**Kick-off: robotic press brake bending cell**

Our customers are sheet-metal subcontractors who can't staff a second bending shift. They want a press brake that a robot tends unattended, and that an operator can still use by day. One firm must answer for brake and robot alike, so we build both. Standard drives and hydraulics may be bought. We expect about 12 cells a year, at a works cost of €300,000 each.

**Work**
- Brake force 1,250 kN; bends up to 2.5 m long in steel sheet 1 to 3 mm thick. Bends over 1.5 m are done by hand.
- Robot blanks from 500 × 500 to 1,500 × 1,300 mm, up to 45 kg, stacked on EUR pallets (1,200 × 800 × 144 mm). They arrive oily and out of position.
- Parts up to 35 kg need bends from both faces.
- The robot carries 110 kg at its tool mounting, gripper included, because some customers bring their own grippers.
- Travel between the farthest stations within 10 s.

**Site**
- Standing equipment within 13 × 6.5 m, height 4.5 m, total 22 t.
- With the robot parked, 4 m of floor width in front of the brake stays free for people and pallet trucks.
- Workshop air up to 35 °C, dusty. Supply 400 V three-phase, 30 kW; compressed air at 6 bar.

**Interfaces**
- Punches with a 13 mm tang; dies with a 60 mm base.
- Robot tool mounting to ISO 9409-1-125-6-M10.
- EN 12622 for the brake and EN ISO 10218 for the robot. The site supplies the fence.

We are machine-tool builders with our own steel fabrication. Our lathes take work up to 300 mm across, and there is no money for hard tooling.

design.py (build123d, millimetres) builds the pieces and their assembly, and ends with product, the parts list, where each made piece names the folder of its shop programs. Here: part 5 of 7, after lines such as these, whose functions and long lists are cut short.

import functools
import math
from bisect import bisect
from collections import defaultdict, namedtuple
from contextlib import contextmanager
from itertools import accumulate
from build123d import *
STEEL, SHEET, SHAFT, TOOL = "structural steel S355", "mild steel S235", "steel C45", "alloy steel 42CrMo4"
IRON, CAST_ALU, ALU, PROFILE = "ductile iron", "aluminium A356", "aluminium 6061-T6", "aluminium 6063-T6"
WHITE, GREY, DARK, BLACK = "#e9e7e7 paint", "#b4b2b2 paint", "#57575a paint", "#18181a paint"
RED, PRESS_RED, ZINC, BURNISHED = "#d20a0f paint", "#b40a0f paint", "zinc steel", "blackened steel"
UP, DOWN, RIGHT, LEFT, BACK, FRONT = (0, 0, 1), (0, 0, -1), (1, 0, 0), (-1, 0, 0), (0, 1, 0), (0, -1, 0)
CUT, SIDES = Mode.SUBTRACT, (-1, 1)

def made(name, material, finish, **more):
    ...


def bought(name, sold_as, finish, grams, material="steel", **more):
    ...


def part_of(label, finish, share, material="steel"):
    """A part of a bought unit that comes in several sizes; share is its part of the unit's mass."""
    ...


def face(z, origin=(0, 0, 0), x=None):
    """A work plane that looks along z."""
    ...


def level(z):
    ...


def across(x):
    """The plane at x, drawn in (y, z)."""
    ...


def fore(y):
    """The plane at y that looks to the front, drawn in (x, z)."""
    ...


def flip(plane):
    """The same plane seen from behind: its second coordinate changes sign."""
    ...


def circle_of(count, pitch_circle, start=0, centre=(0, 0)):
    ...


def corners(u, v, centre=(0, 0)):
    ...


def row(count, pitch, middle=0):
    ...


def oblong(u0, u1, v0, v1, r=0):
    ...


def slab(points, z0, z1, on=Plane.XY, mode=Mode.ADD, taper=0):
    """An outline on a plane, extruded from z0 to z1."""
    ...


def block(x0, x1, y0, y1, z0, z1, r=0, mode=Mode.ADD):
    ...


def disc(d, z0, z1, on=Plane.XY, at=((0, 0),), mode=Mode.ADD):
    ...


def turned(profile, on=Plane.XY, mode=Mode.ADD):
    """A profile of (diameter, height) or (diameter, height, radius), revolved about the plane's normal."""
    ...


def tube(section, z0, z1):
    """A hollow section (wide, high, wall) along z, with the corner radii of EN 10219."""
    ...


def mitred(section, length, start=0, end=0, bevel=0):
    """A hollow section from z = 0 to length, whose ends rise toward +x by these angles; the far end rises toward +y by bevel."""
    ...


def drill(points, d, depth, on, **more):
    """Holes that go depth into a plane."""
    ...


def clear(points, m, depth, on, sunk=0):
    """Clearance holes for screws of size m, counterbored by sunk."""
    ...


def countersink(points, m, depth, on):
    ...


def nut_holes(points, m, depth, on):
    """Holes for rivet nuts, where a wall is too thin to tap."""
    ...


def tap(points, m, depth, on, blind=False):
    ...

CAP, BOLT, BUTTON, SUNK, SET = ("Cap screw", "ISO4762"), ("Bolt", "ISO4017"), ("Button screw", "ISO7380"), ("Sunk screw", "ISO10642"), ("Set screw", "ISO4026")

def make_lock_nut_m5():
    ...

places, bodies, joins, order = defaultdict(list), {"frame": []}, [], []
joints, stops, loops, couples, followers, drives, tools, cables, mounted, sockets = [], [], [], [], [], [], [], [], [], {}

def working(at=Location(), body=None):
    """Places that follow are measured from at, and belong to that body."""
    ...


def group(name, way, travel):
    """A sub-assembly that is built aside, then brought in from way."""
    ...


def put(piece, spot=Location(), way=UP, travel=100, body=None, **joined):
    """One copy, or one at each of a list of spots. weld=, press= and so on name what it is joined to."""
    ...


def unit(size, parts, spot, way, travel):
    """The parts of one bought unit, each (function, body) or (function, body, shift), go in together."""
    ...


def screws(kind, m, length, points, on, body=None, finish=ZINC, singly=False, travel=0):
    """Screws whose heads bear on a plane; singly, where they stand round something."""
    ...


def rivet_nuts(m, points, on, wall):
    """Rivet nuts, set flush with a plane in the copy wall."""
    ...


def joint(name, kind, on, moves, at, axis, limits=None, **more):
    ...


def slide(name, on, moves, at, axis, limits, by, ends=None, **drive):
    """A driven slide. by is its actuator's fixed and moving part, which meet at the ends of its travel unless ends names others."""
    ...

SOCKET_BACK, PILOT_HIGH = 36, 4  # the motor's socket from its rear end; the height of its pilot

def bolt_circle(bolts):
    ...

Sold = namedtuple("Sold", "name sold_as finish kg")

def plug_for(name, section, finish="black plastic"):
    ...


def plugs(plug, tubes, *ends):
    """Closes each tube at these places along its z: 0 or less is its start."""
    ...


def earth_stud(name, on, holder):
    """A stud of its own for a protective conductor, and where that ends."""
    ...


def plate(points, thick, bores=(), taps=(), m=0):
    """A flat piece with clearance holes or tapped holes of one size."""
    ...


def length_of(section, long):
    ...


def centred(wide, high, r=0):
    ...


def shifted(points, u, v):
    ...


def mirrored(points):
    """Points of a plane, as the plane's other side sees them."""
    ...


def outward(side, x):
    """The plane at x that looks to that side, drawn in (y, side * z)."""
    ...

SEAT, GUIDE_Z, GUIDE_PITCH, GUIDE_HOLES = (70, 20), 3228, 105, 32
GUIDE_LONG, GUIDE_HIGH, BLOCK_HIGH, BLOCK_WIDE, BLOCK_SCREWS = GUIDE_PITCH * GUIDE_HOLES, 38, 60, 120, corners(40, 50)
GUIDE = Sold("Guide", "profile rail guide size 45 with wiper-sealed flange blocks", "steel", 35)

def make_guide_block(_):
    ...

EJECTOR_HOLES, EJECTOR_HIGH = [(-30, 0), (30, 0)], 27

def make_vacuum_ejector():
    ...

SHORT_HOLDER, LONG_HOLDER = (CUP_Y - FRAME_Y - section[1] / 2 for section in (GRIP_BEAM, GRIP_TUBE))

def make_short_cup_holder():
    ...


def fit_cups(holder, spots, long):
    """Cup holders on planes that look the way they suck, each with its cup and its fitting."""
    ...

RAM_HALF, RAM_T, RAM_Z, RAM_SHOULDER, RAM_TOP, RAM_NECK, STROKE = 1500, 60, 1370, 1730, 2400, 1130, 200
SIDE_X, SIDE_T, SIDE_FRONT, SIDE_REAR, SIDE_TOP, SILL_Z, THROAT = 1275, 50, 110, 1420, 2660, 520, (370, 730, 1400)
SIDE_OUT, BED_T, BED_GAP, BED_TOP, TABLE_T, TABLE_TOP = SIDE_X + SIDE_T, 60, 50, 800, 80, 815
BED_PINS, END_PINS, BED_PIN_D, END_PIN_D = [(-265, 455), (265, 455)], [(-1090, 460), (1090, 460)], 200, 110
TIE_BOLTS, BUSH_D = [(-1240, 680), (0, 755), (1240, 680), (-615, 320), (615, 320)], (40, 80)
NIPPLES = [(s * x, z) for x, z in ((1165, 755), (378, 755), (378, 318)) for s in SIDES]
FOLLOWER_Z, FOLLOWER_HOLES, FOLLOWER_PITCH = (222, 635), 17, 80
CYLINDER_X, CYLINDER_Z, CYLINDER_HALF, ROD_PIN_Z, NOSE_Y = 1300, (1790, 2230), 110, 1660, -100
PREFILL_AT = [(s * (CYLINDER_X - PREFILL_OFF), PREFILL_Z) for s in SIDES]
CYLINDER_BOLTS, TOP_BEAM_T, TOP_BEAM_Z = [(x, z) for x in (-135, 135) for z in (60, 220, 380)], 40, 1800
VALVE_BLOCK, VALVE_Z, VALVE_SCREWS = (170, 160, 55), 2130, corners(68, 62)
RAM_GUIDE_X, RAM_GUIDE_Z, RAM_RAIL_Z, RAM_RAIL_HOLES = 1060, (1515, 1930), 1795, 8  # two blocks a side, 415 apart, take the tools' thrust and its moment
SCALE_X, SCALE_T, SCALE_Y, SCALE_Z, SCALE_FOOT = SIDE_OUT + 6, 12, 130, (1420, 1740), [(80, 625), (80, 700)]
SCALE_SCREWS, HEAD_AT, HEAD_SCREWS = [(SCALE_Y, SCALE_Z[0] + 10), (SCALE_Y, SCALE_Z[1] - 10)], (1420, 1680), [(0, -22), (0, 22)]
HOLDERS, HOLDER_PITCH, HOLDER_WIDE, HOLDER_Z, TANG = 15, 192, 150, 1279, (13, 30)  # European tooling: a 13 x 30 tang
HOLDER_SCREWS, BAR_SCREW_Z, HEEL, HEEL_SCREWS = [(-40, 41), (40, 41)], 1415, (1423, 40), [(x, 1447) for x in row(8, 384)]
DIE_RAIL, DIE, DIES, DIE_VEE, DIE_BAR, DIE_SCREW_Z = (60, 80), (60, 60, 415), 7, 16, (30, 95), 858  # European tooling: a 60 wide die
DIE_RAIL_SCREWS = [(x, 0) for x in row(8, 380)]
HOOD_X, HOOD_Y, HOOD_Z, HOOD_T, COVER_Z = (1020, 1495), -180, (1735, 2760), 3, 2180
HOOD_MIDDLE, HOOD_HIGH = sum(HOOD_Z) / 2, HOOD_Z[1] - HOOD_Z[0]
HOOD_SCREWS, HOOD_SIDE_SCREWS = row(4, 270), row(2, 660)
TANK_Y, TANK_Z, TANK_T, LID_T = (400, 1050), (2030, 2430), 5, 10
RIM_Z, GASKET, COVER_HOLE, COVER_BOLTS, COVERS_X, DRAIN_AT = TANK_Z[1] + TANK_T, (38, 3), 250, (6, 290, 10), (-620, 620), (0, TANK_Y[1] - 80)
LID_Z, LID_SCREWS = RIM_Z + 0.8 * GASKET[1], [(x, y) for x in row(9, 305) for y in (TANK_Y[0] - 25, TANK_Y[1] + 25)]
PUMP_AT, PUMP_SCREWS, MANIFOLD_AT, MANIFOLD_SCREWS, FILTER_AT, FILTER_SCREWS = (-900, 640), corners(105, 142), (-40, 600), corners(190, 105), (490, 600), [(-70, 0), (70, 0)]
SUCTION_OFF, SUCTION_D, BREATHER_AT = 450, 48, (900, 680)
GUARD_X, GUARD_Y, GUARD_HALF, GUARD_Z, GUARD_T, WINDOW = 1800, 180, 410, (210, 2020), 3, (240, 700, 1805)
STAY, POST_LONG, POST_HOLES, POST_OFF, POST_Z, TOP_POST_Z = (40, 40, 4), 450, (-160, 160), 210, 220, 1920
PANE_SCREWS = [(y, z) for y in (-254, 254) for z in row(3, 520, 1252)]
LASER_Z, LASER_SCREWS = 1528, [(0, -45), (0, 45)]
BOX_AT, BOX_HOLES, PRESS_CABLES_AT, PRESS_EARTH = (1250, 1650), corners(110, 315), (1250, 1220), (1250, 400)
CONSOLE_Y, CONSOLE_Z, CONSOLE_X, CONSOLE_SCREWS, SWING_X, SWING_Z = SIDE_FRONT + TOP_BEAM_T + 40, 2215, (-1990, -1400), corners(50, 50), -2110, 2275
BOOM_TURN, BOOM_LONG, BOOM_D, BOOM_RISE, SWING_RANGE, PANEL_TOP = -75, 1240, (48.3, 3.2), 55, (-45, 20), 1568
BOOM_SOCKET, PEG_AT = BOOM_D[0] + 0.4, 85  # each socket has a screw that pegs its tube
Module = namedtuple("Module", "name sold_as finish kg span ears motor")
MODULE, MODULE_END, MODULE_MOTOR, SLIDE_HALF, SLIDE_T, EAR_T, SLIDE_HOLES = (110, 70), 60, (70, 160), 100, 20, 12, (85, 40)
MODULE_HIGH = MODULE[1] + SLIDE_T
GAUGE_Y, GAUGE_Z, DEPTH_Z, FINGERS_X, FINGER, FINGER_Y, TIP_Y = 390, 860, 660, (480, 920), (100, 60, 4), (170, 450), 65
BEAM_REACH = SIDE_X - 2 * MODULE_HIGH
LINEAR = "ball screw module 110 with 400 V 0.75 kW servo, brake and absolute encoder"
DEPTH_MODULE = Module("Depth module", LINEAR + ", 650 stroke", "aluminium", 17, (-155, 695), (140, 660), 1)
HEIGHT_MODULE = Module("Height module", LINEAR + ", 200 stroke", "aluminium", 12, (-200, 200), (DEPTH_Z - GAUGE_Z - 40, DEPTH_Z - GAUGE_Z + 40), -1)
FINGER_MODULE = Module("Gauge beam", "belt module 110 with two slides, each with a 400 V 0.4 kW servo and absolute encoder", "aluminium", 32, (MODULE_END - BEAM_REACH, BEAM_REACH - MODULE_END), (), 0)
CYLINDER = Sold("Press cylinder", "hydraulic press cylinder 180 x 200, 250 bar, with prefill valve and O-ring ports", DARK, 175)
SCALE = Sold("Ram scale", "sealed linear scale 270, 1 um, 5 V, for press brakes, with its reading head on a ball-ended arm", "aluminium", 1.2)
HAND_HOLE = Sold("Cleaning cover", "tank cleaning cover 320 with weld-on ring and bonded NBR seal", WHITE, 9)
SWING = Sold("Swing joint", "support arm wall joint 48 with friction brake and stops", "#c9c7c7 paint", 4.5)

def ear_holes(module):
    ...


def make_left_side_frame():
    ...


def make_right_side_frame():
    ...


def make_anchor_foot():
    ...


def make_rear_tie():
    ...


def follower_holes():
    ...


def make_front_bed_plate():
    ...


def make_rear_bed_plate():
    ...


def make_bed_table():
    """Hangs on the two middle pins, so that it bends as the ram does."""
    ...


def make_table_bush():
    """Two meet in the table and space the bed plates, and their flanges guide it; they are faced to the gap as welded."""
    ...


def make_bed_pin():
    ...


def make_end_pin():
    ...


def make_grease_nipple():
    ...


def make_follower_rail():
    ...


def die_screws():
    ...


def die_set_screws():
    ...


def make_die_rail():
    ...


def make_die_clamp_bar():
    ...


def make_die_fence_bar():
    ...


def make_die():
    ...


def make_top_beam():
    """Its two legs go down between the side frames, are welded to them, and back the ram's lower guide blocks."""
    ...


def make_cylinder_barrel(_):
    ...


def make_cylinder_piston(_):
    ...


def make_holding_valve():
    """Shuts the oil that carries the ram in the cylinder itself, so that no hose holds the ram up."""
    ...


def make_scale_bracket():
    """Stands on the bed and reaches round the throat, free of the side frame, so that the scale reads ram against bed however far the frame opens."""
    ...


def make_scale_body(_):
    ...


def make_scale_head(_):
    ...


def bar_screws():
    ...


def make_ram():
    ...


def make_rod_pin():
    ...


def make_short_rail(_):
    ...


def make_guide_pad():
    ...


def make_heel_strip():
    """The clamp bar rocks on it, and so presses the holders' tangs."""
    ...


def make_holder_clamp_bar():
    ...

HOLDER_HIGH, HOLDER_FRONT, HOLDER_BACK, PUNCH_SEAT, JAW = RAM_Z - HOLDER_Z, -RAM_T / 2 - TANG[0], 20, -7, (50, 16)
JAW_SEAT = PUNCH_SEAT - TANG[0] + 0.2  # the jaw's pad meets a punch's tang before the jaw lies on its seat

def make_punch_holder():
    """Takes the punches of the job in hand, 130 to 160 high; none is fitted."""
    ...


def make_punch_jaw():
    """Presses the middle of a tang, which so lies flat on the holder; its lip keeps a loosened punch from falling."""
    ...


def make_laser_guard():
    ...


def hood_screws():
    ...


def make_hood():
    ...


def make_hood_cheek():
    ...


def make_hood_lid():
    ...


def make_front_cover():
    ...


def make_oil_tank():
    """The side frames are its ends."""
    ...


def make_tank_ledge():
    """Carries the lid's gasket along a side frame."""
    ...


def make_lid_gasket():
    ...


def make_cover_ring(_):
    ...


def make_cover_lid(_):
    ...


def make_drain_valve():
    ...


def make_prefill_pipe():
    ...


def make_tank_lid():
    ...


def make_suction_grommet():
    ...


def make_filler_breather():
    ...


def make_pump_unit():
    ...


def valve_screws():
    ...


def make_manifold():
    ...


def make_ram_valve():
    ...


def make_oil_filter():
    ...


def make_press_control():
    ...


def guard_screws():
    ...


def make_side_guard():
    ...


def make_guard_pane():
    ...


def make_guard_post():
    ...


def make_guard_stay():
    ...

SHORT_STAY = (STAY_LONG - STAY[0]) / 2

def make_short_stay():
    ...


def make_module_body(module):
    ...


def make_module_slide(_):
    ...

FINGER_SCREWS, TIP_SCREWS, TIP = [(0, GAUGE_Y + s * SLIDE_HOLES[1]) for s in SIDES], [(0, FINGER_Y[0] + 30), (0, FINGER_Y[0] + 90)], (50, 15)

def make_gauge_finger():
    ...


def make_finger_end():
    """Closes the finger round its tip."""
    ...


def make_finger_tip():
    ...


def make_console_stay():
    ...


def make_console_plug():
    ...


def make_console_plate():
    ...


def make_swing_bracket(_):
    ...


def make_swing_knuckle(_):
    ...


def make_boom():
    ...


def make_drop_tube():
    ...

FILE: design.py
@bought("Boom elbow", "support arm elbow 48", "#a9a6ab paint", 900, "aluminium")
def make_boom_elbow():
    with BuildPart() as elbow:
        slab([(-110, 33), (33, 33, 60), (33, -110), (-33, -110), (-33, -33, 20), (-110, -33)], -33, 33, Plane.XZ)
        for way in (face(LEFT), face(DOWN)):
            turned([(0, 10), (36, 10), (36, 55), (BOOM_SOCKET, 55), (BOOM_SOCKET, 110), (0, 110)], way, CUT)
        tap([(-PEG_AT, 0)], 8, 10, level(33))
        tap([(0, -PEG_AT)], 8, 10, across(33))
        slab([(-45, 18), (18, 18, 45), (18, -45), (-18, -45), (-45, -18)], -14, 14, Plane.XZ, CUT)
    return elbow.part


PANEL, PANEL_OFF, SCREEN = (520, 335, 70), -60, (450, 270)
CONSOLE = Sold("Touch panel", "operator panel 21 inch, 24 V, with handle and two-channel stop button", "#b8b6b8 paint", 11)


@part_of("housing", None, 0.8, "aluminium")
def make_panel_housing(_):
    wide, high, deep = PANEL
    with BuildPart() as panel:
        slab(oblong(PANEL_OFF - wide / 2, PANEL_OFF + wide / 2, -high, 0, 18), -deep / 2, deep / 2, Plane.XZ)
        slab(shifted(centred(wide - 24, high - 24, 8), PANEL_OFF, -high / 2), deep / 2 - 4, deep / 2, Plane.XZ, CUT)
        block(PANEL_OFF - 130, PANEL_OFF + 170, -12, 12, -high - 80, -high)
        disc(32, PANEL_OFF - wide / 2 + 15, PANEL_OFF + 180, Plane.YZ, [(-10, -high - 82)])
        disc(BOOM_SOCKET, -40, 0, mode=CUT)
        tap([(0, 20)], 8, 12, face(BACK, (0, deep / 2, 0)))
        disc(22, PANEL_OFF + wide / 2 - 30, PANEL_OFF + wide / 2, Plane.YZ, [(0, -50)], CUT)
    return panel.part


@part_of("bezel", "black glass", 0.08, "glass")
def make_panel_bezel(_):
    with BuildPart() as bezel:
        slab(centred(PANEL[0] - 27, PANEL[1] - 27, 7), 0, 4)
        slab(centred(*SCREEN), 0, 4, mode=CUT)
    return bezel.part


@part_of("screen", "white glass", 0.11, "glass")
def make_panel_screen(_):
    with BuildPart() as screen:
        slab(centred(SCREEN[0] - 3, SCREEN[1] - 3), 0, 4)
    return screen.part


@part_of("stop button", "red plastic", 0.003, "PC")
def make_panel_stop(_):
    with BuildPart() as button:
        turned([(0, -30), (22, -30), (22, 0), (28, 0), (28, 14), (40, 16), (40, 26, 5), (0, 28)])
    return button.part


STAY_PLUG, FINGER_PLUG = plug_for("Stay tube", STAY, "#d9d7d7 plastic"), plug_for("Finger tube", FINGER)


def build_press_frame():
    frames = [put(kind, across(x)) for kind, x in ((make_left_side_frame, -SIDE_OUT), (make_right_side_frame, SIDE_X))]
    mounted.extend(frames)
    put(make_rear_tie, face(RIGHT, (-SIDE_X, SIDE_REAR - 170, 160)), BACK, 400, weld=frames)
    tank = put(make_oil_tank, face(RIGHT), travel=700, weld=frames)
    with group("top beam", FRONT, 400):
        beam = put(make_top_beam, fore(SIDE_FRONT + TOP_BEAM_T), weld=frames)
        put(make_prefill_pipe, [face(BACK, (x, SIDE_FRONT + TOP_BEAM_T, z)) for x, z in PREFILL_AT], BACK, weld=[beam, tank])
        put(make_guide_pad, [face(BACK, (s * RAM_GUIDE_X, RAM_T / 2 + BLOCK_HIGH, z), UP) for s in SIDES for z in RAM_GUIDE_Z], FRONT, weld=beam)
    rivet_nuts(8, LID_SCREWS, level(RIM_Z), tank)
    put(make_drain_valve, face(DOWN, (*DRAIN_AT, TANK_Z[0])), DOWN, weld=tank)
    for x in COVERS_X:
        wall = face(BACK, (x, TANK_Y[1], sum(TANK_Z) / 2))
        joins.append([*unit(HAND_HOLE, [(make_cover_ring, "frame")], wall, BACK, 60), tank, "weld"])
        unit(HAND_HOLE, [(make_cover_lid, "frame")], wall.offset(20), BACK, 60)
        screws(CAP, 10, 20, bolt_circle(COVER_BOLTS), wall.offset(28))
    screws(CAP, 8, 12, [PRESS_EARTH], across(SIDE_OUT))  # takes the protective conductor
    rear = put(make_rear_bed_plate, fore(SIDE_FRONT), FRONT, 400, weld=frames)
    front = put(make_front_bed_plate, fore(-BED_GAP), FRONT, weld=frames)
    for side, frame in zip(SIDES, frames):
        put(make_anchor_foot, [face(UP, (side * SIDE_X, y, 0), (-side, 0, 0)) for y in (150, 1020)], (-side, 0, 0), 50, weld=frame)
        put(make_tank_ledge, (side * (SIDE_X - GASKET[0] / 2 - 1), sum(TANK_Y) / 2, TANK_Z[1]), weld=frame)
    with group("table", UP, 700):
        table = put(make_bed_table, fore(TABLE_T / 2))
        put(make_die_rail, fore(DIE_RAIL[0] / 2))
        screws(SUNK, 12, 100, DIE_RAIL_SCREWS, level(TABLE_TOP + DIE_RAIL[1]))
        for side in SIDES:
            put(make_table_bush, [face((0, -side, 0), (x, side * BED_GAP, z)) for x, z in TIE_BOLTS], (0, side, 0), 60)
    rim = BED_GAP + BED_T
    put(make_bed_pin, [face(FRONT, (x, rim, z)) for x, z in BED_PINS], FRONT, 250, press=[front, rear, table])
    put(make_end_pin, [face(FRONT, (x, rim, z)) for x, z in END_PINS], FRONT, 250, press=[front, rear])
    screws(CAP, 20, 180, TIE_BOLTS, fore(-rim), finish=BURNISHED)
    put(make_grease_nipple, [face(FRONT, (x, -rim, z)) for x, z in NIPPLES], FRONT, 20)
    put(make_follower_rail, [face(FRONT, (FOLLOWER_HOLES * FOLLOWER_PITCH / 2, -rim, z)) for z in FOLLOWER_Z], FRONT)
    screws(CAP, 6, 25, [p for p in follower_holes() if p[0] > 0], fore(-rim - 13))
    for x in row(DIES, DIE[2]):
        put(make_die, (x, 0, TABLE_TOP + DIE_RAIL[1]))
    put(make_die_fence_bar, fore(DIE_RAIL[0] / 2 + DIE_BAR[0]))
    put(make_die_clamp_bar, fore(-DIE_RAIL[0] / 2), FRONT)
    screws(CAP, 12, 120, die_screws(), fore(-DIE_RAIL[0] / 2 - DIE_BAR[0]))
    screws(CAP, 8, DIE_BAR[0] + 5, mirrored(die_set_screws()), face(BACK, (0, DIE_RAIL[0] / 2 + DIE_BAR[0] + 5, 0)))
    return frames, front


def fit_scale(side):
    way, outer = (side, 0, 0), side * (SCALE_X + SCALE_T)
    put(make_scale_bracket, across(min(outer, side * SCALE_X)), way, 40, "frame")
    screws(CAP, 12, 30, [(y, side * z) for y, z in SCALE_FOOT], outward(side, outer), "frame")
    unit(SCALE, [(make_scale_body, "frame")], face(way, (outer, SCALE_Y, sum(SCALE_Z) / 2)), way, 40)
    screws(BUTTON, 5, 16, [(y, side * z) for y, z in SCALE_SCREWS], outward(side, outer + side * 6), "frame")
    unit(SCALE, [(make_scale_head, "ram")], foot := face(BACK, (side * HEAD_AT[0], RAM_T / 2, HEAD_AT[1]), way), way, 100)
    screws(CAP, 6, 20, HEAD_SCREWS, foot.offset(8), singly=True)


def build_ram():
    with working(body="ram"):
        with group("ram", FRONT, 400):
            ram = put(make_ram, fore(RAM_T / 2))
            for side in SIDES:
                track = face(BACK, (side * RAM_GUIDE_X, RAM_T / 2, RAM_RAIL_Z), UP)
                unit(GUIDE, [(make_short_rail, "ram")], track, BACK, 100)
                screws(CAP, 12, 35, [(u, 0) for u in row(RAM_RAIL_HOLES, GUIDE_PITCH)], track.offset(GUIDE_HIGH - 17), finish=BURNISHED)
                for z, way in zip(RAM_GUIDE_Z, (DOWN, UP)):
                    unit(GUIDE, [(make_guide_block, "frame", (z - RAM_RAIL_Z, 0, 0))], track, way, 400)
                cylinder = unit(CYLINDER, [(make_cylinder_barrel, "frame"), (make_cylinder_piston, "ram")], (side * CYLINDER_X, 0, CYLINDER_Z[0]), UP, 800)
                put(make_rod_pin, face(FRONT, (side * CYLINDER_X, -RAM_T / 2, ROD_PIN_Z)), FRONT, press=ram)
        for side in SIDES:
            screws(CAP, 20, 70, shifted(CYLINDER_BOLTS, side * CYLINDER_X, CYLINDER_Z[0]), fore(CYLINDER_HALF - 30), "frame", singly=True)
            for z in RAM_GUIDE_Z:
                screws(CAP, 12, 80, BLOCK_SCREWS, face(BACK, (side * RAM_GUIDE_X, SIDE_FRONT + TOP_BEAM_T, z), UP), "frame")
            put(make_holding_valve, ports := face(FRONT, (side * CYLINDER_X, -CYLINDER_HALF, VALVE_Z)), FRONT, body="frame")
            screws(CAP, 10, 50, VALVE_SCREWS, ports.offset(VALVE_BLOCK[2] - 22), "frame")
            fit_scale(side)
            put(make_laser_guard, face(UP, (side * RAM_HALF, 0, LASER_Z), (side, 0, 0)), (side, 0, 0))
            screws(CAP, 8, 25, LASER_SCREWS, face((side, 0, 0), (side * (RAM_HALF + 12), 0, LASER_Z)), singly=True)
        put(make_heel_strip, fore(-RAM_T / 2), FRONT)
        screws(SUNK, 8, 25, HEEL_SCREWS, fore(HOLDER_FRONT))
        spots = row(HOLDERS, HOLDER_PITCH)
        put(make_punch_holder, [(x, 0, HOLDER_Z) for x in spots], FRONT)
        put(make_holder_clamp_bar, fore(HOLDER_FRONT), FRONT)
        screws(CAP, 10, 50, bar_screws(), fore(HOLDER_FRONT - 20))
        put(make_punch_jaw, [face(FRONT, (x, JAW_SEAT, HOLDER_Z)) for x in spots], FRONT)
        screws(CAP, 8, 30, [p for x in spots for p in shifted(HOLDER_SCREWS, x, HOLDER_Z)], fore(JAW_SEAT - JAW[1]))
    # Two cylinders, each on its own valve and scale, move the ram as one; one is named. The speed is the approach; the brake is the holding valves
    slide("ram", "frame", "ram", (CYLINDER_X, 0, CYLINDER_Z[0] + 30), UP, (-STROKE, 0), cylinder, rated=1250000, peak=1270000, speed=150, brake=True)


def build_gauge():
    for side in SIDES:
        inward = (-side, 0, 0)
        seat = face(inward, (side * SIDE_X, GAUGE_Y, DEPTH_Z))
        depth = unit(DEPTH_MODULE, [(make_module_body, "frame"), (make_module_slide, "gauge")], seat, inward, 150)
        screws(CAP, 8, 25, ear_holes(DEPTH_MODULE), seat.offset(EAR_T))
        seat = face(inward, (side * (SIDE_X - MODULE_HIGH), GAUGE_Y, GAUGE_Z), UP)
        height = unit(HEIGHT_MODULE, [(make_module_body, "gauge"), (make_module_slide, "gauge beam")], seat, inward, 150)
        screws(CAP, 8, 25, ear_holes(HEIGHT_MODULE), seat.offset(EAR_T), "gauge")
    floor, names = GAUGE_Z - MODULE[1] / 2, ("left finger", "right finger")
    beam, *slides = unit(FINGER_MODULE, [(make_module_body, "gauge beam"), *((make_module_slide, name, (x, 0, 0)) for name, x in zip(names, FINGERS_X))], (0, GAUGE_Y, floor), BACK, 1200)
    for side in SIDES:
        screws(CAP, 8, 25, corners(*SLIDE_HOLES[::-1]), face((-side, 0, 0), (side * (BEAM_REACH - EAR_T), GAUGE_Y, GAUGE_Z)), "gauge beam", singly=True)
    top = floor + MODULE_HIGH + FINGER[1]
    for name, x in zip(names, FINGERS_X):
        with working((x, 0, 0), name):
            with group("finger", UP, 100):
                finger = put(make_gauge_finger, face(FRONT, (0, 0, top - FINGER[1] / 2)))
                put(make_finger_end, face(FRONT, (0, FINGER_Y[0], top - FINGER[1] / 2)), FRONT, weld=finger)
                plugs(FINGER_PLUG, [finger], -FINGER_Y[1])
                put(make_finger_tip, level(top - FINGER[2] - TIP[1]), FRONT, 150)
                screws(BUTTON, 8, 16, TIP_SCREWS, level(top))
            screws(CAP, 8, 16, FINGER_SCREWS, level(top - FINGER[1] + FINGER[2]), travel=90)
    at = (SIDE_X - MODULE[1], GAUGE_Y, DEPTH_Z)
    # Depth and height each have a module on both sides, run as one; one is named
    slide("gauge depth", "frame", "gauge", at, BACK, travel_of(DEPTH_MODULE), depth, rated=2000, peak=5000, speed=500, brake=True)
    slide("gauge height", "gauge", "gauge beam", (at[0] - MODULE_HIGH, GAUGE_Y, GAUGE_Z), UP, travel_of(HEIGHT_MODULE), height, rated=3000, peak=7500, speed=100, brake=True)
    low, high = travel_of(FINGER_MODULE)
    parked = {names[0]: low - FINGERS_X[0], names[1]: high - FINGERS_X[1]}
    for k, (name, x) in enumerate(zip(names, FINGERS_X)):
        own, other = [beam, slides[k]], names[1 - k]
        slide(name, "gauge beam", name, (x, GAUGE_Y, floor + MODULE[1]), RIGHT, (low + 2 * SLIDE_HALF * k - x, high - 2 * SLIDE_HALF * (1 - k) - x), own, [own, slides][::1 - 2 * k],
              rated=200, peak=500, speed=800, joint={"after": {other: parked[other]}})


def travel_of(module):
    return module.span[0] + SLIDE_HALF, module.span[1] - SLIDE_HALF


def build_console():
    stay = put(make_console_stay, face(LEFT, (CONSOLE_X[1], CONSOLE_Y, CONSOLE_Z)), BACK, weld="Top beam-1")
    put(make_console_plate, seat := face(LEFT, (CONSOLE_X[0], CONSOLE_Y, CONSOLE_Z)), LEFT, weld=stay)
    put(make_console_plug, face(RIGHT, (CONSOLE_X[1], CONSOLE_Y, CONSOLE_Z)), RIGHT, 20, press=stay)
    with working((SWING_X, CONSOLE_Y, SWING_Z), "console"):
        swing = unit(SWING, [(make_swing_bracket, "frame"), (make_swing_knuckle, "console", Rot(Z=BOOM_TURN))], Location(), LEFT, 100)
        joint("console", "hinge", "frame", "console", (0, 0, 15), UP, SWING_RANGE, holds_by=swing)
        stops.extend({"joint": "console", "at": end, "between": swing} for end in SWING_RANGE)
    screws(CAP, 8, 20, CONSOLE_SCREWS, seat.offset(22), singly=True)
    with working(Pos(SWING_X, CONSOLE_Y, SWING_Z + BOOM_RISE) * Rot(Z=BOOM_TURN), "console"):
        put(make_boom, across(55), RIGHT)
        screws(BUTTON, 8, 12, [(PEG_AT, 0)], level(32))
        put(make_boom_elbow, (BOOM_LONG, 0, 0), RIGHT)
        screws(BUTTON, 8, 12, [(BOOM_LONG - PEG_AT, 0)], level(33))
        put(make_drop_tube, face(DOWN, (BOOM_LONG, 0, -55)), DOWN)
        screws(BUTTON, 8, 12, [(0, -PEG_AT)], across(BOOM_LONG + 33))
        with working(Pos(BOOM_LONG, 0, PANEL_TOP - SWING_Z - BOOM_RISE) * Rot(Z=-BOOM_TURN)):
            glass, side = face(FRONT, (PANEL_OFF, 4 - PANEL[2] / 2, -PANEL[1] / 2)), face(RIGHT, (PANEL_OFF + PANEL[0] / 2, 0, -50))
            panel = unit(CONSOLE, [(make_panel_housing, "console"), (make_panel_bezel, "console", glass), (make_panel_screen, "console", glass), (make_panel_stop, "console", side)], Location(), DOWN, 100)
            screws(BUTTON, 8, 16, [(0, 20)], face(BACK, (0, PANEL[2] / 2, 0)))
            joins.extend([[panel[1], panel[0], "glue"], [panel[2], panel[0], "glue"], [panel[3], panel[0], "press"]])


def build_guards(frames, front):
    half = STAY[0] / 2
    for side, frame in zip(SIDES, frames):
        out, post_x, posts = (side, 0, 0), side * (GUARD_X - GUARD_T - half), []
        for y, holder, heights in ((GUARD_Y - POST_OFF, front, (half, 190)), (GUARD_Y + POST_OFF, frame, (half, POST_LONG - 60))):
            stays = put(make_guard_stay, [face(out, (side * SIDE_OUT, y, POST_Z + z)) for z in heights], out, weld=holder)
            if holder is front:  # steps round the table's end
                top = POST_Z + POST_LONG
                last = put(make_short_stay, face(out, (side * SIDE_OUT, y, top - SHORT_STAY + half)), out, weld=holder)
                last = put(make_short_stay, (side * (SIDE_OUT + SHORT_STAY + half), y, top - SHORT_STAY), out, weld=last)
                stays.append(put(make_short_stay, face(out, (side * (SIDE_OUT + SHORT_STAY + STAY[0]), y, top - half)), out, weld=last))
            posts.append(put(make_guard_post, face(UP, (post_x, y, POST_Z + POST_LONG / 2), out), out, weld=stays))
        stay = put(make_guard_stay, face(out, (side * SIDE_OUT, GUARD_Y + 120, TOP_POST_Z)), out, weld=frame)
        posts.append(put(make_guard_post, face(BACK, (post_x, GUARD_Y, TOP_POST_Z), out), out, weld=stay))
        plugs(STAY_PLUG, [last], 0, SHORT_STAY)
        plugs(STAY_PLUG, posts, -POST_LONG / 2, POST_LONG / 2)
        with working(face(UP, (side * GUARD_X, GUARD_Y, 0), out)):
            for k, post in zip((1 - side, 1 + side, 4), posts):
                rivet_nuts(6, guard_screws()[k:k + 2], across(-GUARD_T), post)
            with group("guard", RIGHT, 150):
                put(make_side_guard)
                put(make_guard_pane, across(-GUARD_T - 5), LEFT)
                screws(BUTTON, 5, 16, PANE_SCREWS, Plane.YZ)
                put(make_lock_nut_m5, [face(LEFT, (-GUARD_T - 5, *p)) for p in PANE_SCREWS], LEFT, 20)
            screws(BUTTON, 6, 16, guard_screws(), Plane.YZ)


def build_press():
    frames, front = build_press_frame()
    build_console()
    build_ram()
    build_gauge()
    lid = level(LID_Z + LID_T)
    put(make_lid_gasket, level(RIM_Z), travel=350)
    with group("tank lid", UP, 300):
        top = put(make_tank_lid, level(LID_Z))
        put(make_filler_breather, lid * Pos(*BREATHER_AT), weld=top)
        put(make_suction_grommet, lid * Pos(PUMP_AT[0] + SUCTION_OFF, PUMP_AT[1]), press=top)
    screws(CAP, 8, 30, LID_SCREWS, lid)
    put(make_pump_unit, (*PUMP_AT, LID_Z + LID_T), travel=600)
    with working((*MANIFOLD_AT, LID_Z + LID_T)):
        put(make_manifold, travel=300)
        put(make_ram_valve, [(x, 0, 265) for x in row(4, 105)])
        screws(CAP, 6, 80, valve_screws(), level(265 + 70))
    put(make_oil_filter, (*FILTER_AT, LID_Z + LID_T), travel=400)
    screws(CAP, 10, 25, shifted(PUMP_SCREWS, *PUMP_AT) + shifted(MANIFOLD_SCREWS, *MANIFOLD_AT) + shifted(FILTER_SCREWS, *FILTER_AT), lid.offset(15), singly=True)
    put(make_press_control, seat := face(RIGHT, (SIDE_OUT, *BOX_AT)), RIGHT)
    screws(CAP, 8, 16, BOX_HOLES, seat.offset(4))
    spots = [face((0, 0, side), (0, 0, HOOD_MIDDLE), (side, 0, 0)) for side in SIDES]
    with group("front cover", FRONT, 400):
        cover = put(make_front_cover, face(RIGHT))
        for side, spot in zip(SIDES, spots):
            cheek = put(make_hood_cheek, spot, (side, 0, 0), weld=cover)
            rivet_nuts(5, [(side * x, HOOD_MIDDLE + z) for x, z in hood_screws()], fore(HOOD_Y + HOOD_T), cheek)
    for side, spot in zip(SIDES, spots):
        with group("hood", FRONT, 500):
            hood = put(make_hood, spot)
            put(make_hood_lid, face((0, 0, side), (0, 0, HOOD_Z[1] - HOOD_T * (side > 0)), (side, 0, 0)), weld=hood)
        screws(BUTTON, 5, 16, [(side * x, HOOD_MIDDLE + z) for x, z in hood_screws()], fore(HOOD_Y), finish=BURNISHED)
        screws(BUTTON, 6, 12, [(0, z) for z in HOOD_SIDE_SCREWS], face((side, 0, 0), (side * HOOD_X[1], SIDE_FRONT + TOP_BEAM_T / 2, HOOD_MIDDLE)))
    build_guards(frames, front)


# ================================================================ the squaring table
STAND_AT, STAND_TURN, LEG_X, LEG, FOOT_TUBE, FOOT_LONG, PAD_T, FLANGE_Z = (-4390, -536, 0), 27, 567, (100, 100, 4), (80, 80, 4), 1280, 10, 385
LEG_FLANGE, LEG_BOLTS, CROSS_Z = (200, 200, 15), corners(75, 75), 230
TABLE_CORNER, TABLE_TILT, DECK_T, BEARER_TUBE, BEARER_LONG = (493, -414, 271), (52, 31), 4, (150, 50, 4), 1050
STRIP, TABLE_DEEP, TABLE_SEAM, TABLE_WIDE, FENCE, SHORT_RAIL = (2500, 300), 1205, 850, 1690, (60, 8), 1500
LONG_RAILS, SHORT_RAILS, RAIL_SCREWS = (20, 270), (400, 1030), (60, 790, 910, 1440, 1950, 2440)
TABLE = Plane(Pos(*TABLE_CORNER) * Rot(Y=TABLE_TILT[1]) * Rot(X=TABLE_TILT[0]))  # the deck's top; a blank slides into its origin
UNDER_TABLE = TABLE.offset(-DECK_T - STAY[1] - BEARER_TUBE[1])
TRESTLE_Z = FLANGE_Z + LEG_FLANGE[2]


def leg_top(side):
    """Where a leg's axis meets the table's underside."""
    normal, foot = UNDER_TABLE.z_dir, Vector(side * LEG_X, 0, 0)
    return foot + Vector(0, 0, (UNDER_TABLE.origin - foot).dot(normal) / normal.Z)


def leg_cut(side):
    """The upper leg's length, and the angles of its cuts."""
    normal = UNDER_TABLE.z_dir
    return leg_top(side).Z - TRESTLE_Z, 0, math.degrees(math.atan(-normal.X / normal.Z)), math.degrees(math.atan(-normal.Y / normal.Z))


@made("Foot pad", STEEL, WHITE)
def make_foot_pad():
    with BuildPart() as flat:
        plate(centred(200, 120, 10), PAD_T, [(-75, 0), (75, 0)], m=12)
    return flat.part


@made("Foot tube", STEEL, WHITE)
def make_foot_tube():
    return length_of(FOOT_TUBE, FOOT_LONG)


@made("Table leg", STEEL, WHITE)
def make_table_leg():
    return length_of(LEG, FLANGE_Z - LEG_FLANGE[2] - PAD_T - FOOT_TUBE[1])


@made("Cross tube", STEEL, WHITE)
def make_cross_tube():
    return length_of(FOOT_TUBE, 2 * LEG_X - LEG[0])


def leg_flange(**bolts):
    with BuildPart() as flat:
        plate(centred(*LEG_FLANGE[:2], 20), LEG_FLANGE[2], m=12, **bolts)
    return flat.part


@made("Leg flange", STEEL, WHITE)
def make_leg_flange():
    return leg_flange(bores=LEG_BOLTS)


@made("Trestle flange", STEEL, WHITE)
def make_trestle_flange():
    return leg_flange(taps=LEG_BOLTS)

def trestle(side):
    with BuildPart() as leg:
        mitred(LEG, *leg_cut(side))
    return leg.part


@made("High trestle", STEEL, WHITE)
def make_high_trestle():
    return trestle(-1)


@made("Low trestle", STEEL, WHITE)
def make_low_trestle():
    return trestle(1)


@made("Table bearer", STEEL, WHITE)
def make_table_bearer():
    return length_of(BEARER_TUBE, BEARER_LONG)


def table_rail(long):
    with BuildPart() as rail:
        tube(STAY, 0, long)
        tap([(0, -u) for u in RAIL_SCREWS if u < long], 4, STAY[2], face(BACK, (0, STAY[1] / 2, 0)))
    return rail.part


@made("Long table rail", STEEL, WHITE)
def make_long_table_rail():
    return table_rail(STRIP[0])


@made("Short table rail", STEEL, WHITE)
def make_short_table_rail():
    return table_rail(SHORT_RAIL)


def deck_screws(rails, start, end):
    return [(-u, v) for u in RAIL_SCREWS if start < u < end for v in rails]


def deck(points, spots):
    with BuildPart() as flat:
        slab(points, 0, DECK_T)
        countersink(spots, 4, DECK_T, level(DECK_T))
    return flat.part


DECK_SCREWS = [deck_screws(LONG_RAILS, 0, STRIP[0]), deck_screws(SHORT_RAILS, 0, TABLE_SEAM), deck_screws(SHORT_RAILS, TABLE_SEAM, SHORT_RAIL)]


@made("Table strip", SHEET, "#f2f1f1 paint")
def make_table_strip():
    return deck(oblong(-STRIP[0], 0, 0, STRIP[1], 3), DECK_SCREWS[0])


@made("Low deck", SHEET, ZINC)
def make_low_deck():
    return deck(oblong(2 - TABLE_SEAM, 0, STRIP[1] + 2, TABLE_DEEP, 3), DECK_SCREWS[1])


@made("High deck", SHEET, ZINC)
def make_high_deck():
    return deck([(-TABLE_WIDE, STRIP[1] + 2, 3), (-2 - TABLE_SEAM, STRIP[1] + 2, 3), (-2 - TABLE_SEAM, TABLE_DEEP, 3), (345 - TABLE_WIDE, TABLE_DEEP, 20), (-TABLE_WIDE, TABLE_DEEP - 345, 20)], DECK_SCREWS[2])


def fence(long):
    with BuildPart() as bar:
        block(0, FENCE[1], 0, FENCE[0], 0, long)
    return bar.part


@made("Long fence", STEEL, GREY)
def make_long_fence():
    return fence(STRIP[0])


@made("Short fence", STEEL, GREY)
def make_short_fence():
    return fence(TABLE_DEEP)


FOOT_PLUG, LEG_PLUG, BEARER_PLUG = plug_for("Foot tube", FOOT_TUBE), plug_for("Floor bar", LEG), plug_for("Table bearer", BEARER_TUBE)


def build_table():
    legs = []
    for side in SIDES:
        pads = put(make_foot_pad, [(side * LEG_X, s * (FOOT_LONG / 2 - 30), 0) for s in SIDES])
        mounted.extend(pads)
        foot = put(make_foot_tube, face(BACK, (side * LEG_X, -FOOT_LONG / 2, PAD_T + FOOT_TUBE[1] / 2)), weld=pads)
        plugs(FOOT_PLUG, [foot], 0, FOOT_LONG)
        legs.append(put(make_table_leg, (side * LEG_X, 0, PAD_T + FOOT_TUBE[1]), weld=foot))
        put(make_leg_flange, (side * LEG_X, 0, FLANGE_Z - LEG_FLANGE[2]), weld=legs[-1])
    put(make_cross_tube, face(RIGHT, (LEG[0] / 2 - LEG_X, 0, CROSS_Z)), FRONT, 200, weld=legs)
    with group("table top", UP, 300):
        bearers = []
        for side, kind in zip(SIDES, (make_high_trestle, make_low_trestle)):
            flange = put(make_trestle_flange, (side * LEG_X, 0, FLANGE_Z))
            leg = put(kind, (side * LEG_X, 0, TRESTLE_Z), weld=flange)
            with working(UNDER_TABLE):
                bearers.append(put(make_table_bearer, face(BACK, (UNDER_TABLE.to_local_coords(leg_top(side)).X, 0, BEARER_TUBE[1] / 2)), weld=leg))
        with working(TABLE.offset(-DECK_T)):
            rails = [put(kind, face(LEFT, (0, v, -STAY[1] / 2), FRONT), weld=bearers) for kind, vs in ((make_long_table_rail, LONG_RAILS), (make_short_table_rail, SHORT_RAILS)) for v in vs]
            put(make_long_fence, face(LEFT, (0, 0, -STAY[1]), FRONT), FRONT, weld=rails[0])
            put(make_short_fence, face(FRONT, (0, TABLE_DEEP, -STAY[1])), RIGHT, weld=rails)
            plugs(STAY_PLUG, rails[:2], STRIP[0])
            plugs(STAY_PLUG, rails[2:], SHORT_RAIL)
            plugs(BEARER_PLUG, bearers, 0, BEARER_LONG)
            for kind, spots in zip((make_table_strip, make_low_deck, make_high_deck), DECK_SCREWS):
                put(kind)
                screws(SUNK, 4, 10, spots, level(DECK_T))
    for side in SIDES:
        screws(BOLT, 12, 30, LEG_BOLTS, face(DOWN, (side * LEG_X, 0, FLANGE_Z - LEG_FLANGE[2])), singly=True)


# ================================================================ the blank station
NEST, FLOOR_BAR, NEST_END, POST_HIGH, SENSOR_HIGH, SPARE_BAR = (-5800, -1700), 1900, 850, 370, 910, (-5600, -1040)
FANNERS_Y, FANNERS_X, FANNER_Z, FANNER_SCREWS, PALLET_AT = (-2690, -2240), (-5600, -5240), 215, [(0, -120), (0, 120)], (-5145, -2360, 0)
SENSOR_Y, SENSOR_Z, AMPLIFIER_Z, SENSOR_SCREWS = -2090, 750, 450, [(0, -110), (0, 110)]
FANNER = Sold("Sheet fanner", "permanent magnet sheet fanner 110 x 330", "#1c1c1e paint", 14)


@made("Floor bar", STEEL, WHITE)
def make_floor_bar():
    return length_of(LEG, FLOOR_BAR)


@made("End floor bar", STEEL, WHITE)
def make_end_floor_bar():
    return length_of(LEG, NEST_END)


@made("Fanner post", STEEL, WHITE)
def make_fanner_post():
    with BuildPart() as post:
        tube(FOOT_TUBE, 0, POST_HIGH)
        clear(shifted(FANNER_SCREWS, 0, FANNER_Z), 10, FOOT_TUBE[2], across(FOOT_TUBE[0] / 2))
        drill(shifted(FANNER_SCREWS, 0, -FANNER_Z), 18, FOOT_TUBE[2], outward(-1, -FOOT_TUBE[0] / 2))  # lets the screws' heads through
    return post.part


@part_of("magnet", None, 0.92)
def make_fanner_magnet(_):
    with BuildPart() as magnet:
        block(0, 90, -55, 55, -165, 165, 12)
        disc(40, 165, 180, at=[(45, 0)])
        tap(FANNER_SCREWS, 10, 20, outward(-1, 0), blind=True)
    return magnet.part


@part_of("wear strip", "stainless steel", 0.04, "stainless steel 304")
def make_fanner_strip(_):
    with BuildPart() as strip:
        block(90, 98, -10, 10, -165, 150)
    return strip.part


@made("Sensor post", STEEL, WHITE)
def make_sensor_post():
    with BuildPart() as post:
        tube(FOOT_TUBE, 0, SENSOR_HIGH)
        nut_holes(shifted(SENSOR_SCREWS, 0, SENSOR_Z), 6, FOOT_TUBE[2], across(FOOT_TUBE[0] / 2))
        nut_holes(shifted(SENSOR_SCREWS, 0, AMPLIFIER_Z), 6, FOOT_TUBE[2], fore(-FOOT_TUBE[0] / 2))
    return post.part


@bought("Sheet sensor", "double sheet sensor 24 V for 0.5 to 4 mm, on a sprung bracket", "#cfcdcd paint", 2200, "aluminium")
def make_sheet_sensor():
    with BuildPart() as sensor:
        block(-30, 30, -122, 122, 0, 5, 6)
        block(-45, 45, -60, 60, 5, 120, 6)
        disc(42, 120, 165)
        clear(SENSOR_SCREWS, 6, 5, level(5))
    return sensor.part


@bought("Sensor amplifier", "double sheet control unit 24 V", "#dedcdc paint", 1800, "aluminium")
def make_sensor_amplifier():
    with BuildPart() as box:
        block(-30, 30, -122, 122, 0, 5, 6)
        block(-100, 20, -98, 98, 5, 150, 8)
        clear(SENSOR_SCREWS, 6, 5, level(5))
    return box.part


@bought("Pallet", "EUR pallet 1200 x 800", "#a9a9a6 paint", 24000, "pine", prop=True)
def make_pallet():  # EN 13698-1
    with BuildPart() as pallet:
        for y, wide in ((-350, 100), (0, 145), (350, 100)):
            block(-600, 600, y - wide / 2, y + wide / 2, 0, 22)
            for x in row(3, 1055 / 2):
                block(x - 72.5, x + 72.5, y - wide / 2, y + wide / 2, 22, 100)
        for x in row(3, 1055 / 2):
            block(x - 72.5, x + 72.5, -400, 400, 100, 122)
        for y, wide in zip(row(5, 163.75), (145, 100, 145, 100, 145)):
            block(-600, 600, y - wide / 2, y + wide / 2, 122, 144)
    return pallet.part


def build_blank_station():
    (x, y), half = NEST, LEG[0] / 2
    side_bar, spare = put(make_floor_bar, [face(FRONT, (x, y - half, half)), face(BACK, (*SPARE_BAR, half))])
    end_bar = put(make_end_floor_bar, face(RIGHT, (x - half, y, half)), weld=side_bar)
    plugs(LEG_PLUG, [side_bar, spare], FLOOR_BAR)
    plugs(LEG_PLUG, [end_bar, spare], 0)
    plugs(LEG_PLUG, [end_bar], NEST_END)
    for bar, at in ((side_bar, (x + half, -2950)), (side_bar, (x + half, -1850)), (spare, (SPARE_BAR[0] + half, -430)), (spare, (SPARE_BAR[0] + half, 600))):
        mounted.append(put(make_anchor_foot, (*at, 0), weld=bar))
    for bar, spot in [(side_bar, face(UP, (x, v, LEG[1]), RIGHT)) for v in FANNERS_Y] + [(end_bar, face(UP, (u, y, LEG[1]), FRONT)) for u in FANNERS_X]:
        with working(spot):
            plugs(FOOT_PLUG, [put(make_fanner_post, weld=bar)], POST_HIGH)
            magnet, *strips = unit(FANNER, [(make_fanner_magnet, "frame"), *((make_fanner_strip, "frame", (0, s * 28, 0)) for s in SIDES)], (FOOT_TUBE[0] / 2, 0, FANNER_Z), UP, 400)
            joins.extend([strip, magnet, "weld"] for strip in strips)
            screws(CAP, 10, 20, shifted(FANNER_SCREWS, 0, -FANNER_Z), outward(-1, FOOT_TUBE[0] / 2 - FOOT_TUBE[2]), travel=110)
    with working((x - half - FOOT_TUBE[0] / 2, SENSOR_Y, 0)):
        post = put(make_sensor_post, way=LEFT, weld=side_bar)
        plugs(FOOT_PLUG, [post], SENSOR_HIGH)
        for kind, seat in ((make_sheet_sensor, face(RIGHT, (FOOT_TUBE[0] / 2, 0, SENSOR_Z))), (make_sensor_amplifier, face(FRONT, (0, -FOOT_TUBE[0] / 2, AMPLIFIER_Z)))):
            rivet_nuts(6, SENSOR_SCREWS, seat, post)
            put(kind, seat, tuple(seat.z_dir))
            screws(CAP, 6, 20, SENSOR_SCREWS, seat.offset(5))
    mounted.append(put(make_pallet, PALLET_AT, RIGHT, 400))  # it only lies on the floor


# ================================================================ the regrip stand
REGRIP_AT, REGRIP_TURN, REGRIP_BASE, MAST, MAST_HIGH = (5252, -640, 0), -130, (580, 15), (100, 200, 5), 2245
LOW_ARM, HIGH_ARM, ARM_SECTION, TONGUE, FORK_T = (290, 1550), (1935, 1340), 90, (260, 10), 12  # height and length
TONGUE_HOLES, LEG_SCREWS, PROP_LEG = (60, 210), corners(36, 36), (50, 70)
REGRIP_CUPS, REGRIP_EJECTOR, REGRIP_CUP_LONG = row(4, 290, 835), 135, SHORT_HOLDER  # all eight cups together hold a dry part of 40 kg three times over
LIFT_MODULE = Module("Regrip lift", LINEAR + ", 1300 stroke", "aluminium", 26, (-1400, 100), (-1300, -600, 50), 1)
HEAD_X, HEAD_Z, HEAD_EAR, HEAD_T = (-MAST[0] / 2, 115), (2090, MAST_HIGH + 10), 30, 8
LIFT_SOCKET = (90, HIGH_ARM[0] + LIFT_MODULE.span[1] + MODULE_END + MODULE_MOTOR[1] - SOCKET_BACK)


@made("Regrip base", STEEL, GREY)
def make_regrip_base():
    with BuildPart() as flat:
        plate(shifted(centred(REGRIP_BASE[0], REGRIP_BASE[0], 5), 40, 0), REGRIP_BASE[1], corners(240, 240, (40, 0)), m=16)
    return flat.part


@made("Regrip gusset", STEEL, "#cfcdcd paint")
def make_regrip_gusset():
    with BuildPart() as flat:
        plate([(10, 0), (150, 0), (150, 15), (15, 150), (0, 150), (0, 10)], 10)
    return flat.part


def mast_screws():
    return shifted(ear_holes(LIFT_MODULE), HIGH_ARM[0], 0) + corners(*SLIDE_HOLES, (LOW_ARM[0], 0))


@made("Regrip mast", STEEL, "#cfcdcd paint")
def make_regrip_mast():
    front = face(RIGHT, (MAST[0] / 2, 0, 0), UP)
    with BuildPart() as mast:
        tube(MAST, REGRIP_BASE[1], MAST_HIGH)
        nut_holes(mast_screws(), 8, 2 * MAST[2], front)
    return mast.part


@made("Mast cap", STEEL, "#cfcdcd paint")
def make_mast_cap():
    with BuildPart() as flat:
        plate(centred(*MAST[:2], 2 * MAST[2]), 10)
    return flat.part


@made("Mast head plate", STEEL, "#cfcdcd paint")
def make_mast_head_plate():
    """Guards the lift's motor, whose lead passes through it. A sling bears under its two ears."""
    (rear, front), (low, high), ear = HEAD_X, HEAD_Z, sum(HEAD_Z) / 2
    with BuildPart() as flat:
        plate([(rear, low, 5), (front, low, 5), (front, ear - HEAD_EAR, 10), (front + HEAD_EAR, ear, 8), (front, ear + HEAD_EAR, 10), (front, high, 5), (rear, high, 5),
               (rear, ear + HEAD_EAR, 10), (rear - HEAD_EAR, ear, 8), (rear, ear - HEAD_EAR, 10)], HEAD_T)
        disc(30, 0, HEAD_T, at=[LIFT_SOCKET], mode=CUT)
    return flat.part


@made("Arm fork", STEEL, WHITE)
def make_arm_fork():
    with BuildPart() as flat:
        plate(centred(2 * SLIDE_HALF, MODULE[0], 8), FORK_T, corners(*SLIDE_HOLES), m=8)
    return flat.part


def tongue(**bolts):
    with BuildPart() as flat:
        plate([(0, -ARM_SECTION / 2), (TONGUE[0], -30, 12), (TONGUE[0], 30, 12), (0, ARM_SECTION / 2)], TONGUE[1], m=10, **bolts)
    return flat.part


@made("Upper tongue", STEEL, WHITE)
def make_upper_tongue():
    return tongue(bores=[(x, 0) for x in TONGUE_HOLES])


@made("Lower tongue", STEEL, WHITE)
def make_lower_tongue():
    return tongue(taps=[(x, 0) for x in TONGUE_HOLES])


def arm_section():
    """The outline and the hollow of the slotted profile."""
    half = ARM_SECTION / 2
    slot = [(-5, 0), (-5, 5), (-8, 5), (-8, 12), (8, 12), (8, 5), (5, 5), (5, 0)]
    side = [(-half, -half), *((middle + u, v - half) for middle in (-20, 20) for u, v in slot)]
    return [(c * u - s * v, s * u + c * v) for c, s in ((1, 0), (0, 1), (-1, 0), (0, -1)) for u, v in side], centred(56, 56)


def regrip_arm(long, leg):
    rim, hollow = arm_section()
    with BuildPart() as arm:
        slab(rim, 0, long)
        slab(hollow, 0, long, mode=CUT)
        clear([(0, -z) for z in TONGUE_HOLES], 10, ARM_SECTION, face(BACK, (0, ARM_SECTION / 2, 0)))
        clear([(0, z) for z in REGRIP_CUPS], 8, ARM_SECTION, across(ARM_SECTION / 2))
        tap([(0, -REGRIP_EJECTOR - u) for u, _ in EJECTOR_HOLES], 5, 11, outward(-1, -ARM_SECTION / 2), blind=True)
        if leg:
            tap(LEG_SCREWS, 6, 18, level(long), blind=True)
    return arm.part


@made("Low regrip arm", PROFILE, "aluminium")
def make_low_regrip_arm():
    return regrip_arm(LOW_ARM[1], True)


@made("High regrip arm", PROFILE, "aluminium")
def make_high_regrip_arm():
    return regrip_arm(HIGH_ARM[1], False)


@made("Regrip leg", ALU, "aluminium")
def make_regrip_leg():
    with BuildPart() as leg:
        block(0, PROP_LEG[0], -ARM_SECTION / 2, ARM_SECTION / 2, PROP_LEG[1], LOW_ARM[0] + ARM_SECTION / 2 + 5)
        clear(shifted(LEG_SCREWS, 0, LOW_ARM[0]), 6, PROP_LEG[0], across(PROP_LEG[0]))
        tap([(PROP_LEG[0] / 2, 0)], 16, 40, flip(level(PROP_LEG[1])), blind=True)
    return leg.part


@bought("Levelling foot", "levelling foot 80 with stud M16 and lock nut", ZINC, 450, threads=[{"male": True, "d": 16, "pitch": 2, "from": [0, 0, PROP_LEG[1]], "to": [0, 0, PROP_LEG[1] + 30]}])
def make_levelling_foot():
    with BuildPart() as foot:
        turned([(0, 0), (80, 0), (80, 10), (26, 24), (16, 24), (16, PROP_LEG[1] + 30), (0, PROP_LEG[1] + 30)])
        slab(circle_of(6, 27.7), PROP_LEG[1] - 13, PROP_LEG[1])
    return foot.part


def fit_regrip_arm(kind, x, z, fork_screw):
    half, seat = ARM_SECTION / 2, face(RIGHT, (x, 0, z), UP)
    with group("fork", RIGHT, 100):
        fork = put(make_arm_fork, seat)
        put(make_lower_tongue, (x + FORK_T, 0, z - half - TONGUE[1]), RIGHT, weld=fork)
        put(make_upper_tongue, (x + FORK_T, 0, z + half), RIGHT, weld=fork)
    screws(CAP, 8, fork_screw, corners(*SLIDE_HOLES), seat.offset(FORK_T), singly=True)
    put(kind, face(RIGHT, (x + FORK_T, 0, z)), BACK, 150)
    screws(CAP, 10, 110, [(x + FORK_T + u, 0) for u in TONGUE_HOLES], level(z + half + TONGUE[1]))
    cups, side = [(x + FORK_T + u, z) for u in REGRIP_CUPS], face(FRONT, (x + FORK_T + REGRIP_EJECTOR, -half, z))
    fit_cups(make_short_cup_holder, [face(FRONT, (u, -half, z), DOWN) for u, z in cups], REGRIP_CUP_LONG)
    screws(CAP, 8, 100, mirrored(cups), face(BACK, (0, half, 0)))
    put(make_vacuum_ejector, side, FRONT)
    screws(CAP, 5, 35, EJECTOR_HOLES, side.offset(EJECTOR_HIGH))


def build_regrip():
    mounted.append(base := put(make_regrip_base))
    mast = put(make_regrip_mast, weld=base)
    put(make_mast_cap, level(MAST_HIGH), weld=mast)
    put(make_mast_head_plate, [fore(y) for y in (-MAST[1] / 2, MAST[1] / 2 + HEAD_T)], weld=mast)
    put(make_regrip_gusset, [face((0, -s, 0), (s * MAST[0] / 2, y + s * 5, REGRIP_BASE[1]), (s, 0, 0)) for s in SIDES for y in (-80, 80)], weld=[base, mast])
    rivet_nuts(8, mast_screws(), face(RIGHT, (MAST[0] / 2, 0, 0), UP), mast)
    earth_stud("regrip earth", face(FRONT, (0, -MAST[1] / 2, 120)), mast)
    fit_regrip_arm(make_low_regrip_arm, MAST[0] / 2, LOW_ARM[0], 30)
    end = MAST[0] / 2 + FORK_T + LOW_ARM[1]
    with group("leg", RIGHT, 100):
        put(make_regrip_leg, (end, 0, 0))
        put(make_levelling_foot, (end + PROP_LEG[0] / 2, 0, 0), DOWN)
    screws(CAP, 6, 65, shifted(LEG_SCREWS, 0, LOW_ARM[0]), across(end + PROP_LEG[0]))
    seat = face(RIGHT, (MAST[0] / 2, 0, HIGH_ARM[0]), UP)
    lift = unit(LIFT_MODULE, [(make_module_body, "frame"), (make_module_slide, "regrip")], seat, RIGHT, 150)
    screws(CAP, 8, 30, ear_holes(LIFT_MODULE), seat.offset(EAR_T), singly=True)
    with working(body="regrip"):
        fit_regrip_arm(make_high_regrip_arm, MAST[0] / 2 + MODULE_HIGH, HIGH_ARM[0], 25)
    slide("regrip", "frame", "regrip", (MAST[0] / 2 + MODULE[1], 0, HIGH_ARM[0]), UP, travel_of(LIFT_MODULE), lift, rated=1500, peak=3700, speed=250, brake=True, joint={"after": {"rail": -1000}})


def build_stations():
    with working(Pos(*STAND_AT) * Rot(Z=STAND_TURN)):
        build_table()
    build_blank_station()
    with working(Pos(*REGRIP_AT) * Rot(Z=REGRIP_TURN)):
        build_regrip()


# ================================================================ the arm's control cabinet, with its door toward +x
CABINET_AT, CABINET, PLINTH_HIGH, DOOR_Z, WALL_T, ROOF_T, DOOR_DEEP = (4370, 1175, 0), (480, 780, 1122), 180, 465, 3, 8, 20
CABINET_X, CABINET_Y, CABINET_GREY = CABINET[0] / 2, CABINET[1] / 2, "#605e60 paint"
CABINET_PATH = [(CABINET_X, 35 - CABINET_Y), (CABINET_X, -CABINET_Y), (-CABINET_X, -CABINET_Y), (-CABINET_X, 0)]
PLINTH_PATH = [(-CABINET_X, -CABINET_Y), (CABINET_X + DOOR_DEEP, -CABINET_Y), (CABINET_X + DOOR_DEEP, CABINET_Y), (-CABINET_X, CABINET_Y)]
APRON_PATH = [(CABINET_X, 7 - CABINET_Y), (CABINET_X + DOOR_DEEP, 7 - CABINET_Y), (CABINET_X + DOOR_DEEP, CABINET_Y - 7), (CABINET_X, CABINET_Y - 7)]
DOOR_PATH = APRON_PATH[:2] + [(CABINET_X + DOOR_DEEP, CABINET_Y), (CABINET_X, CABINET_Y)]
POCKET_PATH = [(CABINET_X + DOOR_DEEP, -170), (CABINET_X + DOOR_DEEP + 55, -170), (CABINET_X + DOOR_DEEP + 55, 235), (CABINET_X + DOOR_DEEP, 235)]
POCKET_Z, SWITCH_AT, LOCK_AT, FLAP_AT, HINGES_Z, EYES = (475, 655), (-245, 945), (-340, 785), (70, 960), (570, 1010), corners(195, 345)
BUTTON_AT, PENDANT_AT, PENDANT_SCREWS = (-135, 1040), (-135, 800), [(-60, 0), (60, 0)]  # the pendant hangs on the far wall
APRON_SCREWS, BACKPLATE_X, AIR_AT, AIR_SCREWS = [(s * (CABINET_Y - 24), z) for s in SIDES for z in (215, 430)], -170, (-125, 720), [(0, -130), (0, 130)]
HINGE_AT, DOOR_OPEN, ENTRY = (CABINET_X, CABINET_Y + 10), 120, (-130, 10, -250, 250)
FAN_X, FANS_Z, FAN_FRAME, FAN_WINDOW, FAN_SCREWS = 90, (320, 980), 255, 223, corners(119, 119)
FEED_DROP = BACKPLATE_X + 110  # each cable's diameter, and its place in the cabinet's floor
ARM_POWER = {"J1 motor": (13, -115, -75), "J2 motor": (13, -95, -75), "J3 motor": (13, -75, -75), "wrist motors": (14, -55, -75)}
LEAVING = {"press": (22, FEED_DROP, -170), **ARM_POWER, "sheet sensor": (6, FEED_DROP, -20), "carriage": (6, FEED_DROP, 5), "arm signal": (14, FEED_DROP, 55), "pendant": (8, -10, 150),
           "press link": (10, FEED_DROP, 90), "regrip valves": (6, FEED_DROP, 125), "air unit": (4, FEED_DROP, 150), "rail motor": (14, FEED_DROP, 203), "regrip motor": (8, -10, 225),
           "mains": (24, -25, -215), "gantry earth": (6, -110, 170), "press earth": (6, -110, 190), "regrip earth": (6, -110, 225), "site earth": (8, -85, 235)}
Gear = namedtuple("Gear", "name sold_as finish kg wide high deep spots")
AXIS_DRIVE = Gear("Axis drive", "servo drive 400 V 18 A, 45 A peak, with safe torque off and 24 V brake output", "#2c2d2f paint", 4, 72, 280, 230, tuple((y, 900) for y in (-315, *row(7, 78, 74))))
FEED_UNIT = Gear("Feed", "rectifier 400 V 25 kW with mains filter, brake resistor, branch breakers and two safety contactors", "#8b8d8f paint", 18, 260, 380, 240, ((-215, 480),))
CONTROLLER = Gear("Controller", "robot controller 24 V with fieldbus and two-channel safety logic", "#3c4040 paint", 6, 240, 380, 200, ((55, 480),))
SUPPLY = Gear("Low voltage", "power supply 400 V to 24 V 20 A, with fused outputs", "aluminium", 2, 110, 150, 130, ((270, 480),))
TERMINALS = Gear("Terminal", "terminal strip 500 V 40 A for six motors", "#8b8d8f plastic", 1, 540, 30, 60, ((-43, 715),))
BREAKER = Gear("Main breaker", "circuit breaker 400 V 63 A with shaft for a door handle", "#8b8d8f plastic", 1, 56, 110, 90, (SWITCH_AT,))
EARTH_BAR = Gear("Earth bar", "brass earth bar with eight clamps", "brass", 0.3, 110, 16, 20, ((255, 320),))
BRAKE_RELAY = Gear("Brake relay", "safety relay 24 V 6 A with two monitored, force-guided contacts in series", "#d9b400 plastic", 0.4, 45, 100, 115, ((305, 650),))
SWITCHGEAR = AXIS_DRIVE, FEED_UNIT, CONTROLLER, SUPPLY, BRAKE_RELAY, TERMINALS, BREAKER, EARTH_BAR
# The fan's air takes the drives' 1 kW of loss away, and warms by 12 K.
FAN = Gear("Filter fan", "filter fan 24 V 55 W, 250 m3/h through the exit filter", "#8b8d8f plastic", 1.7, FAN_FRAME, FAN_FRAME, 105, ((FAN_X, FANS_Z[0]),))
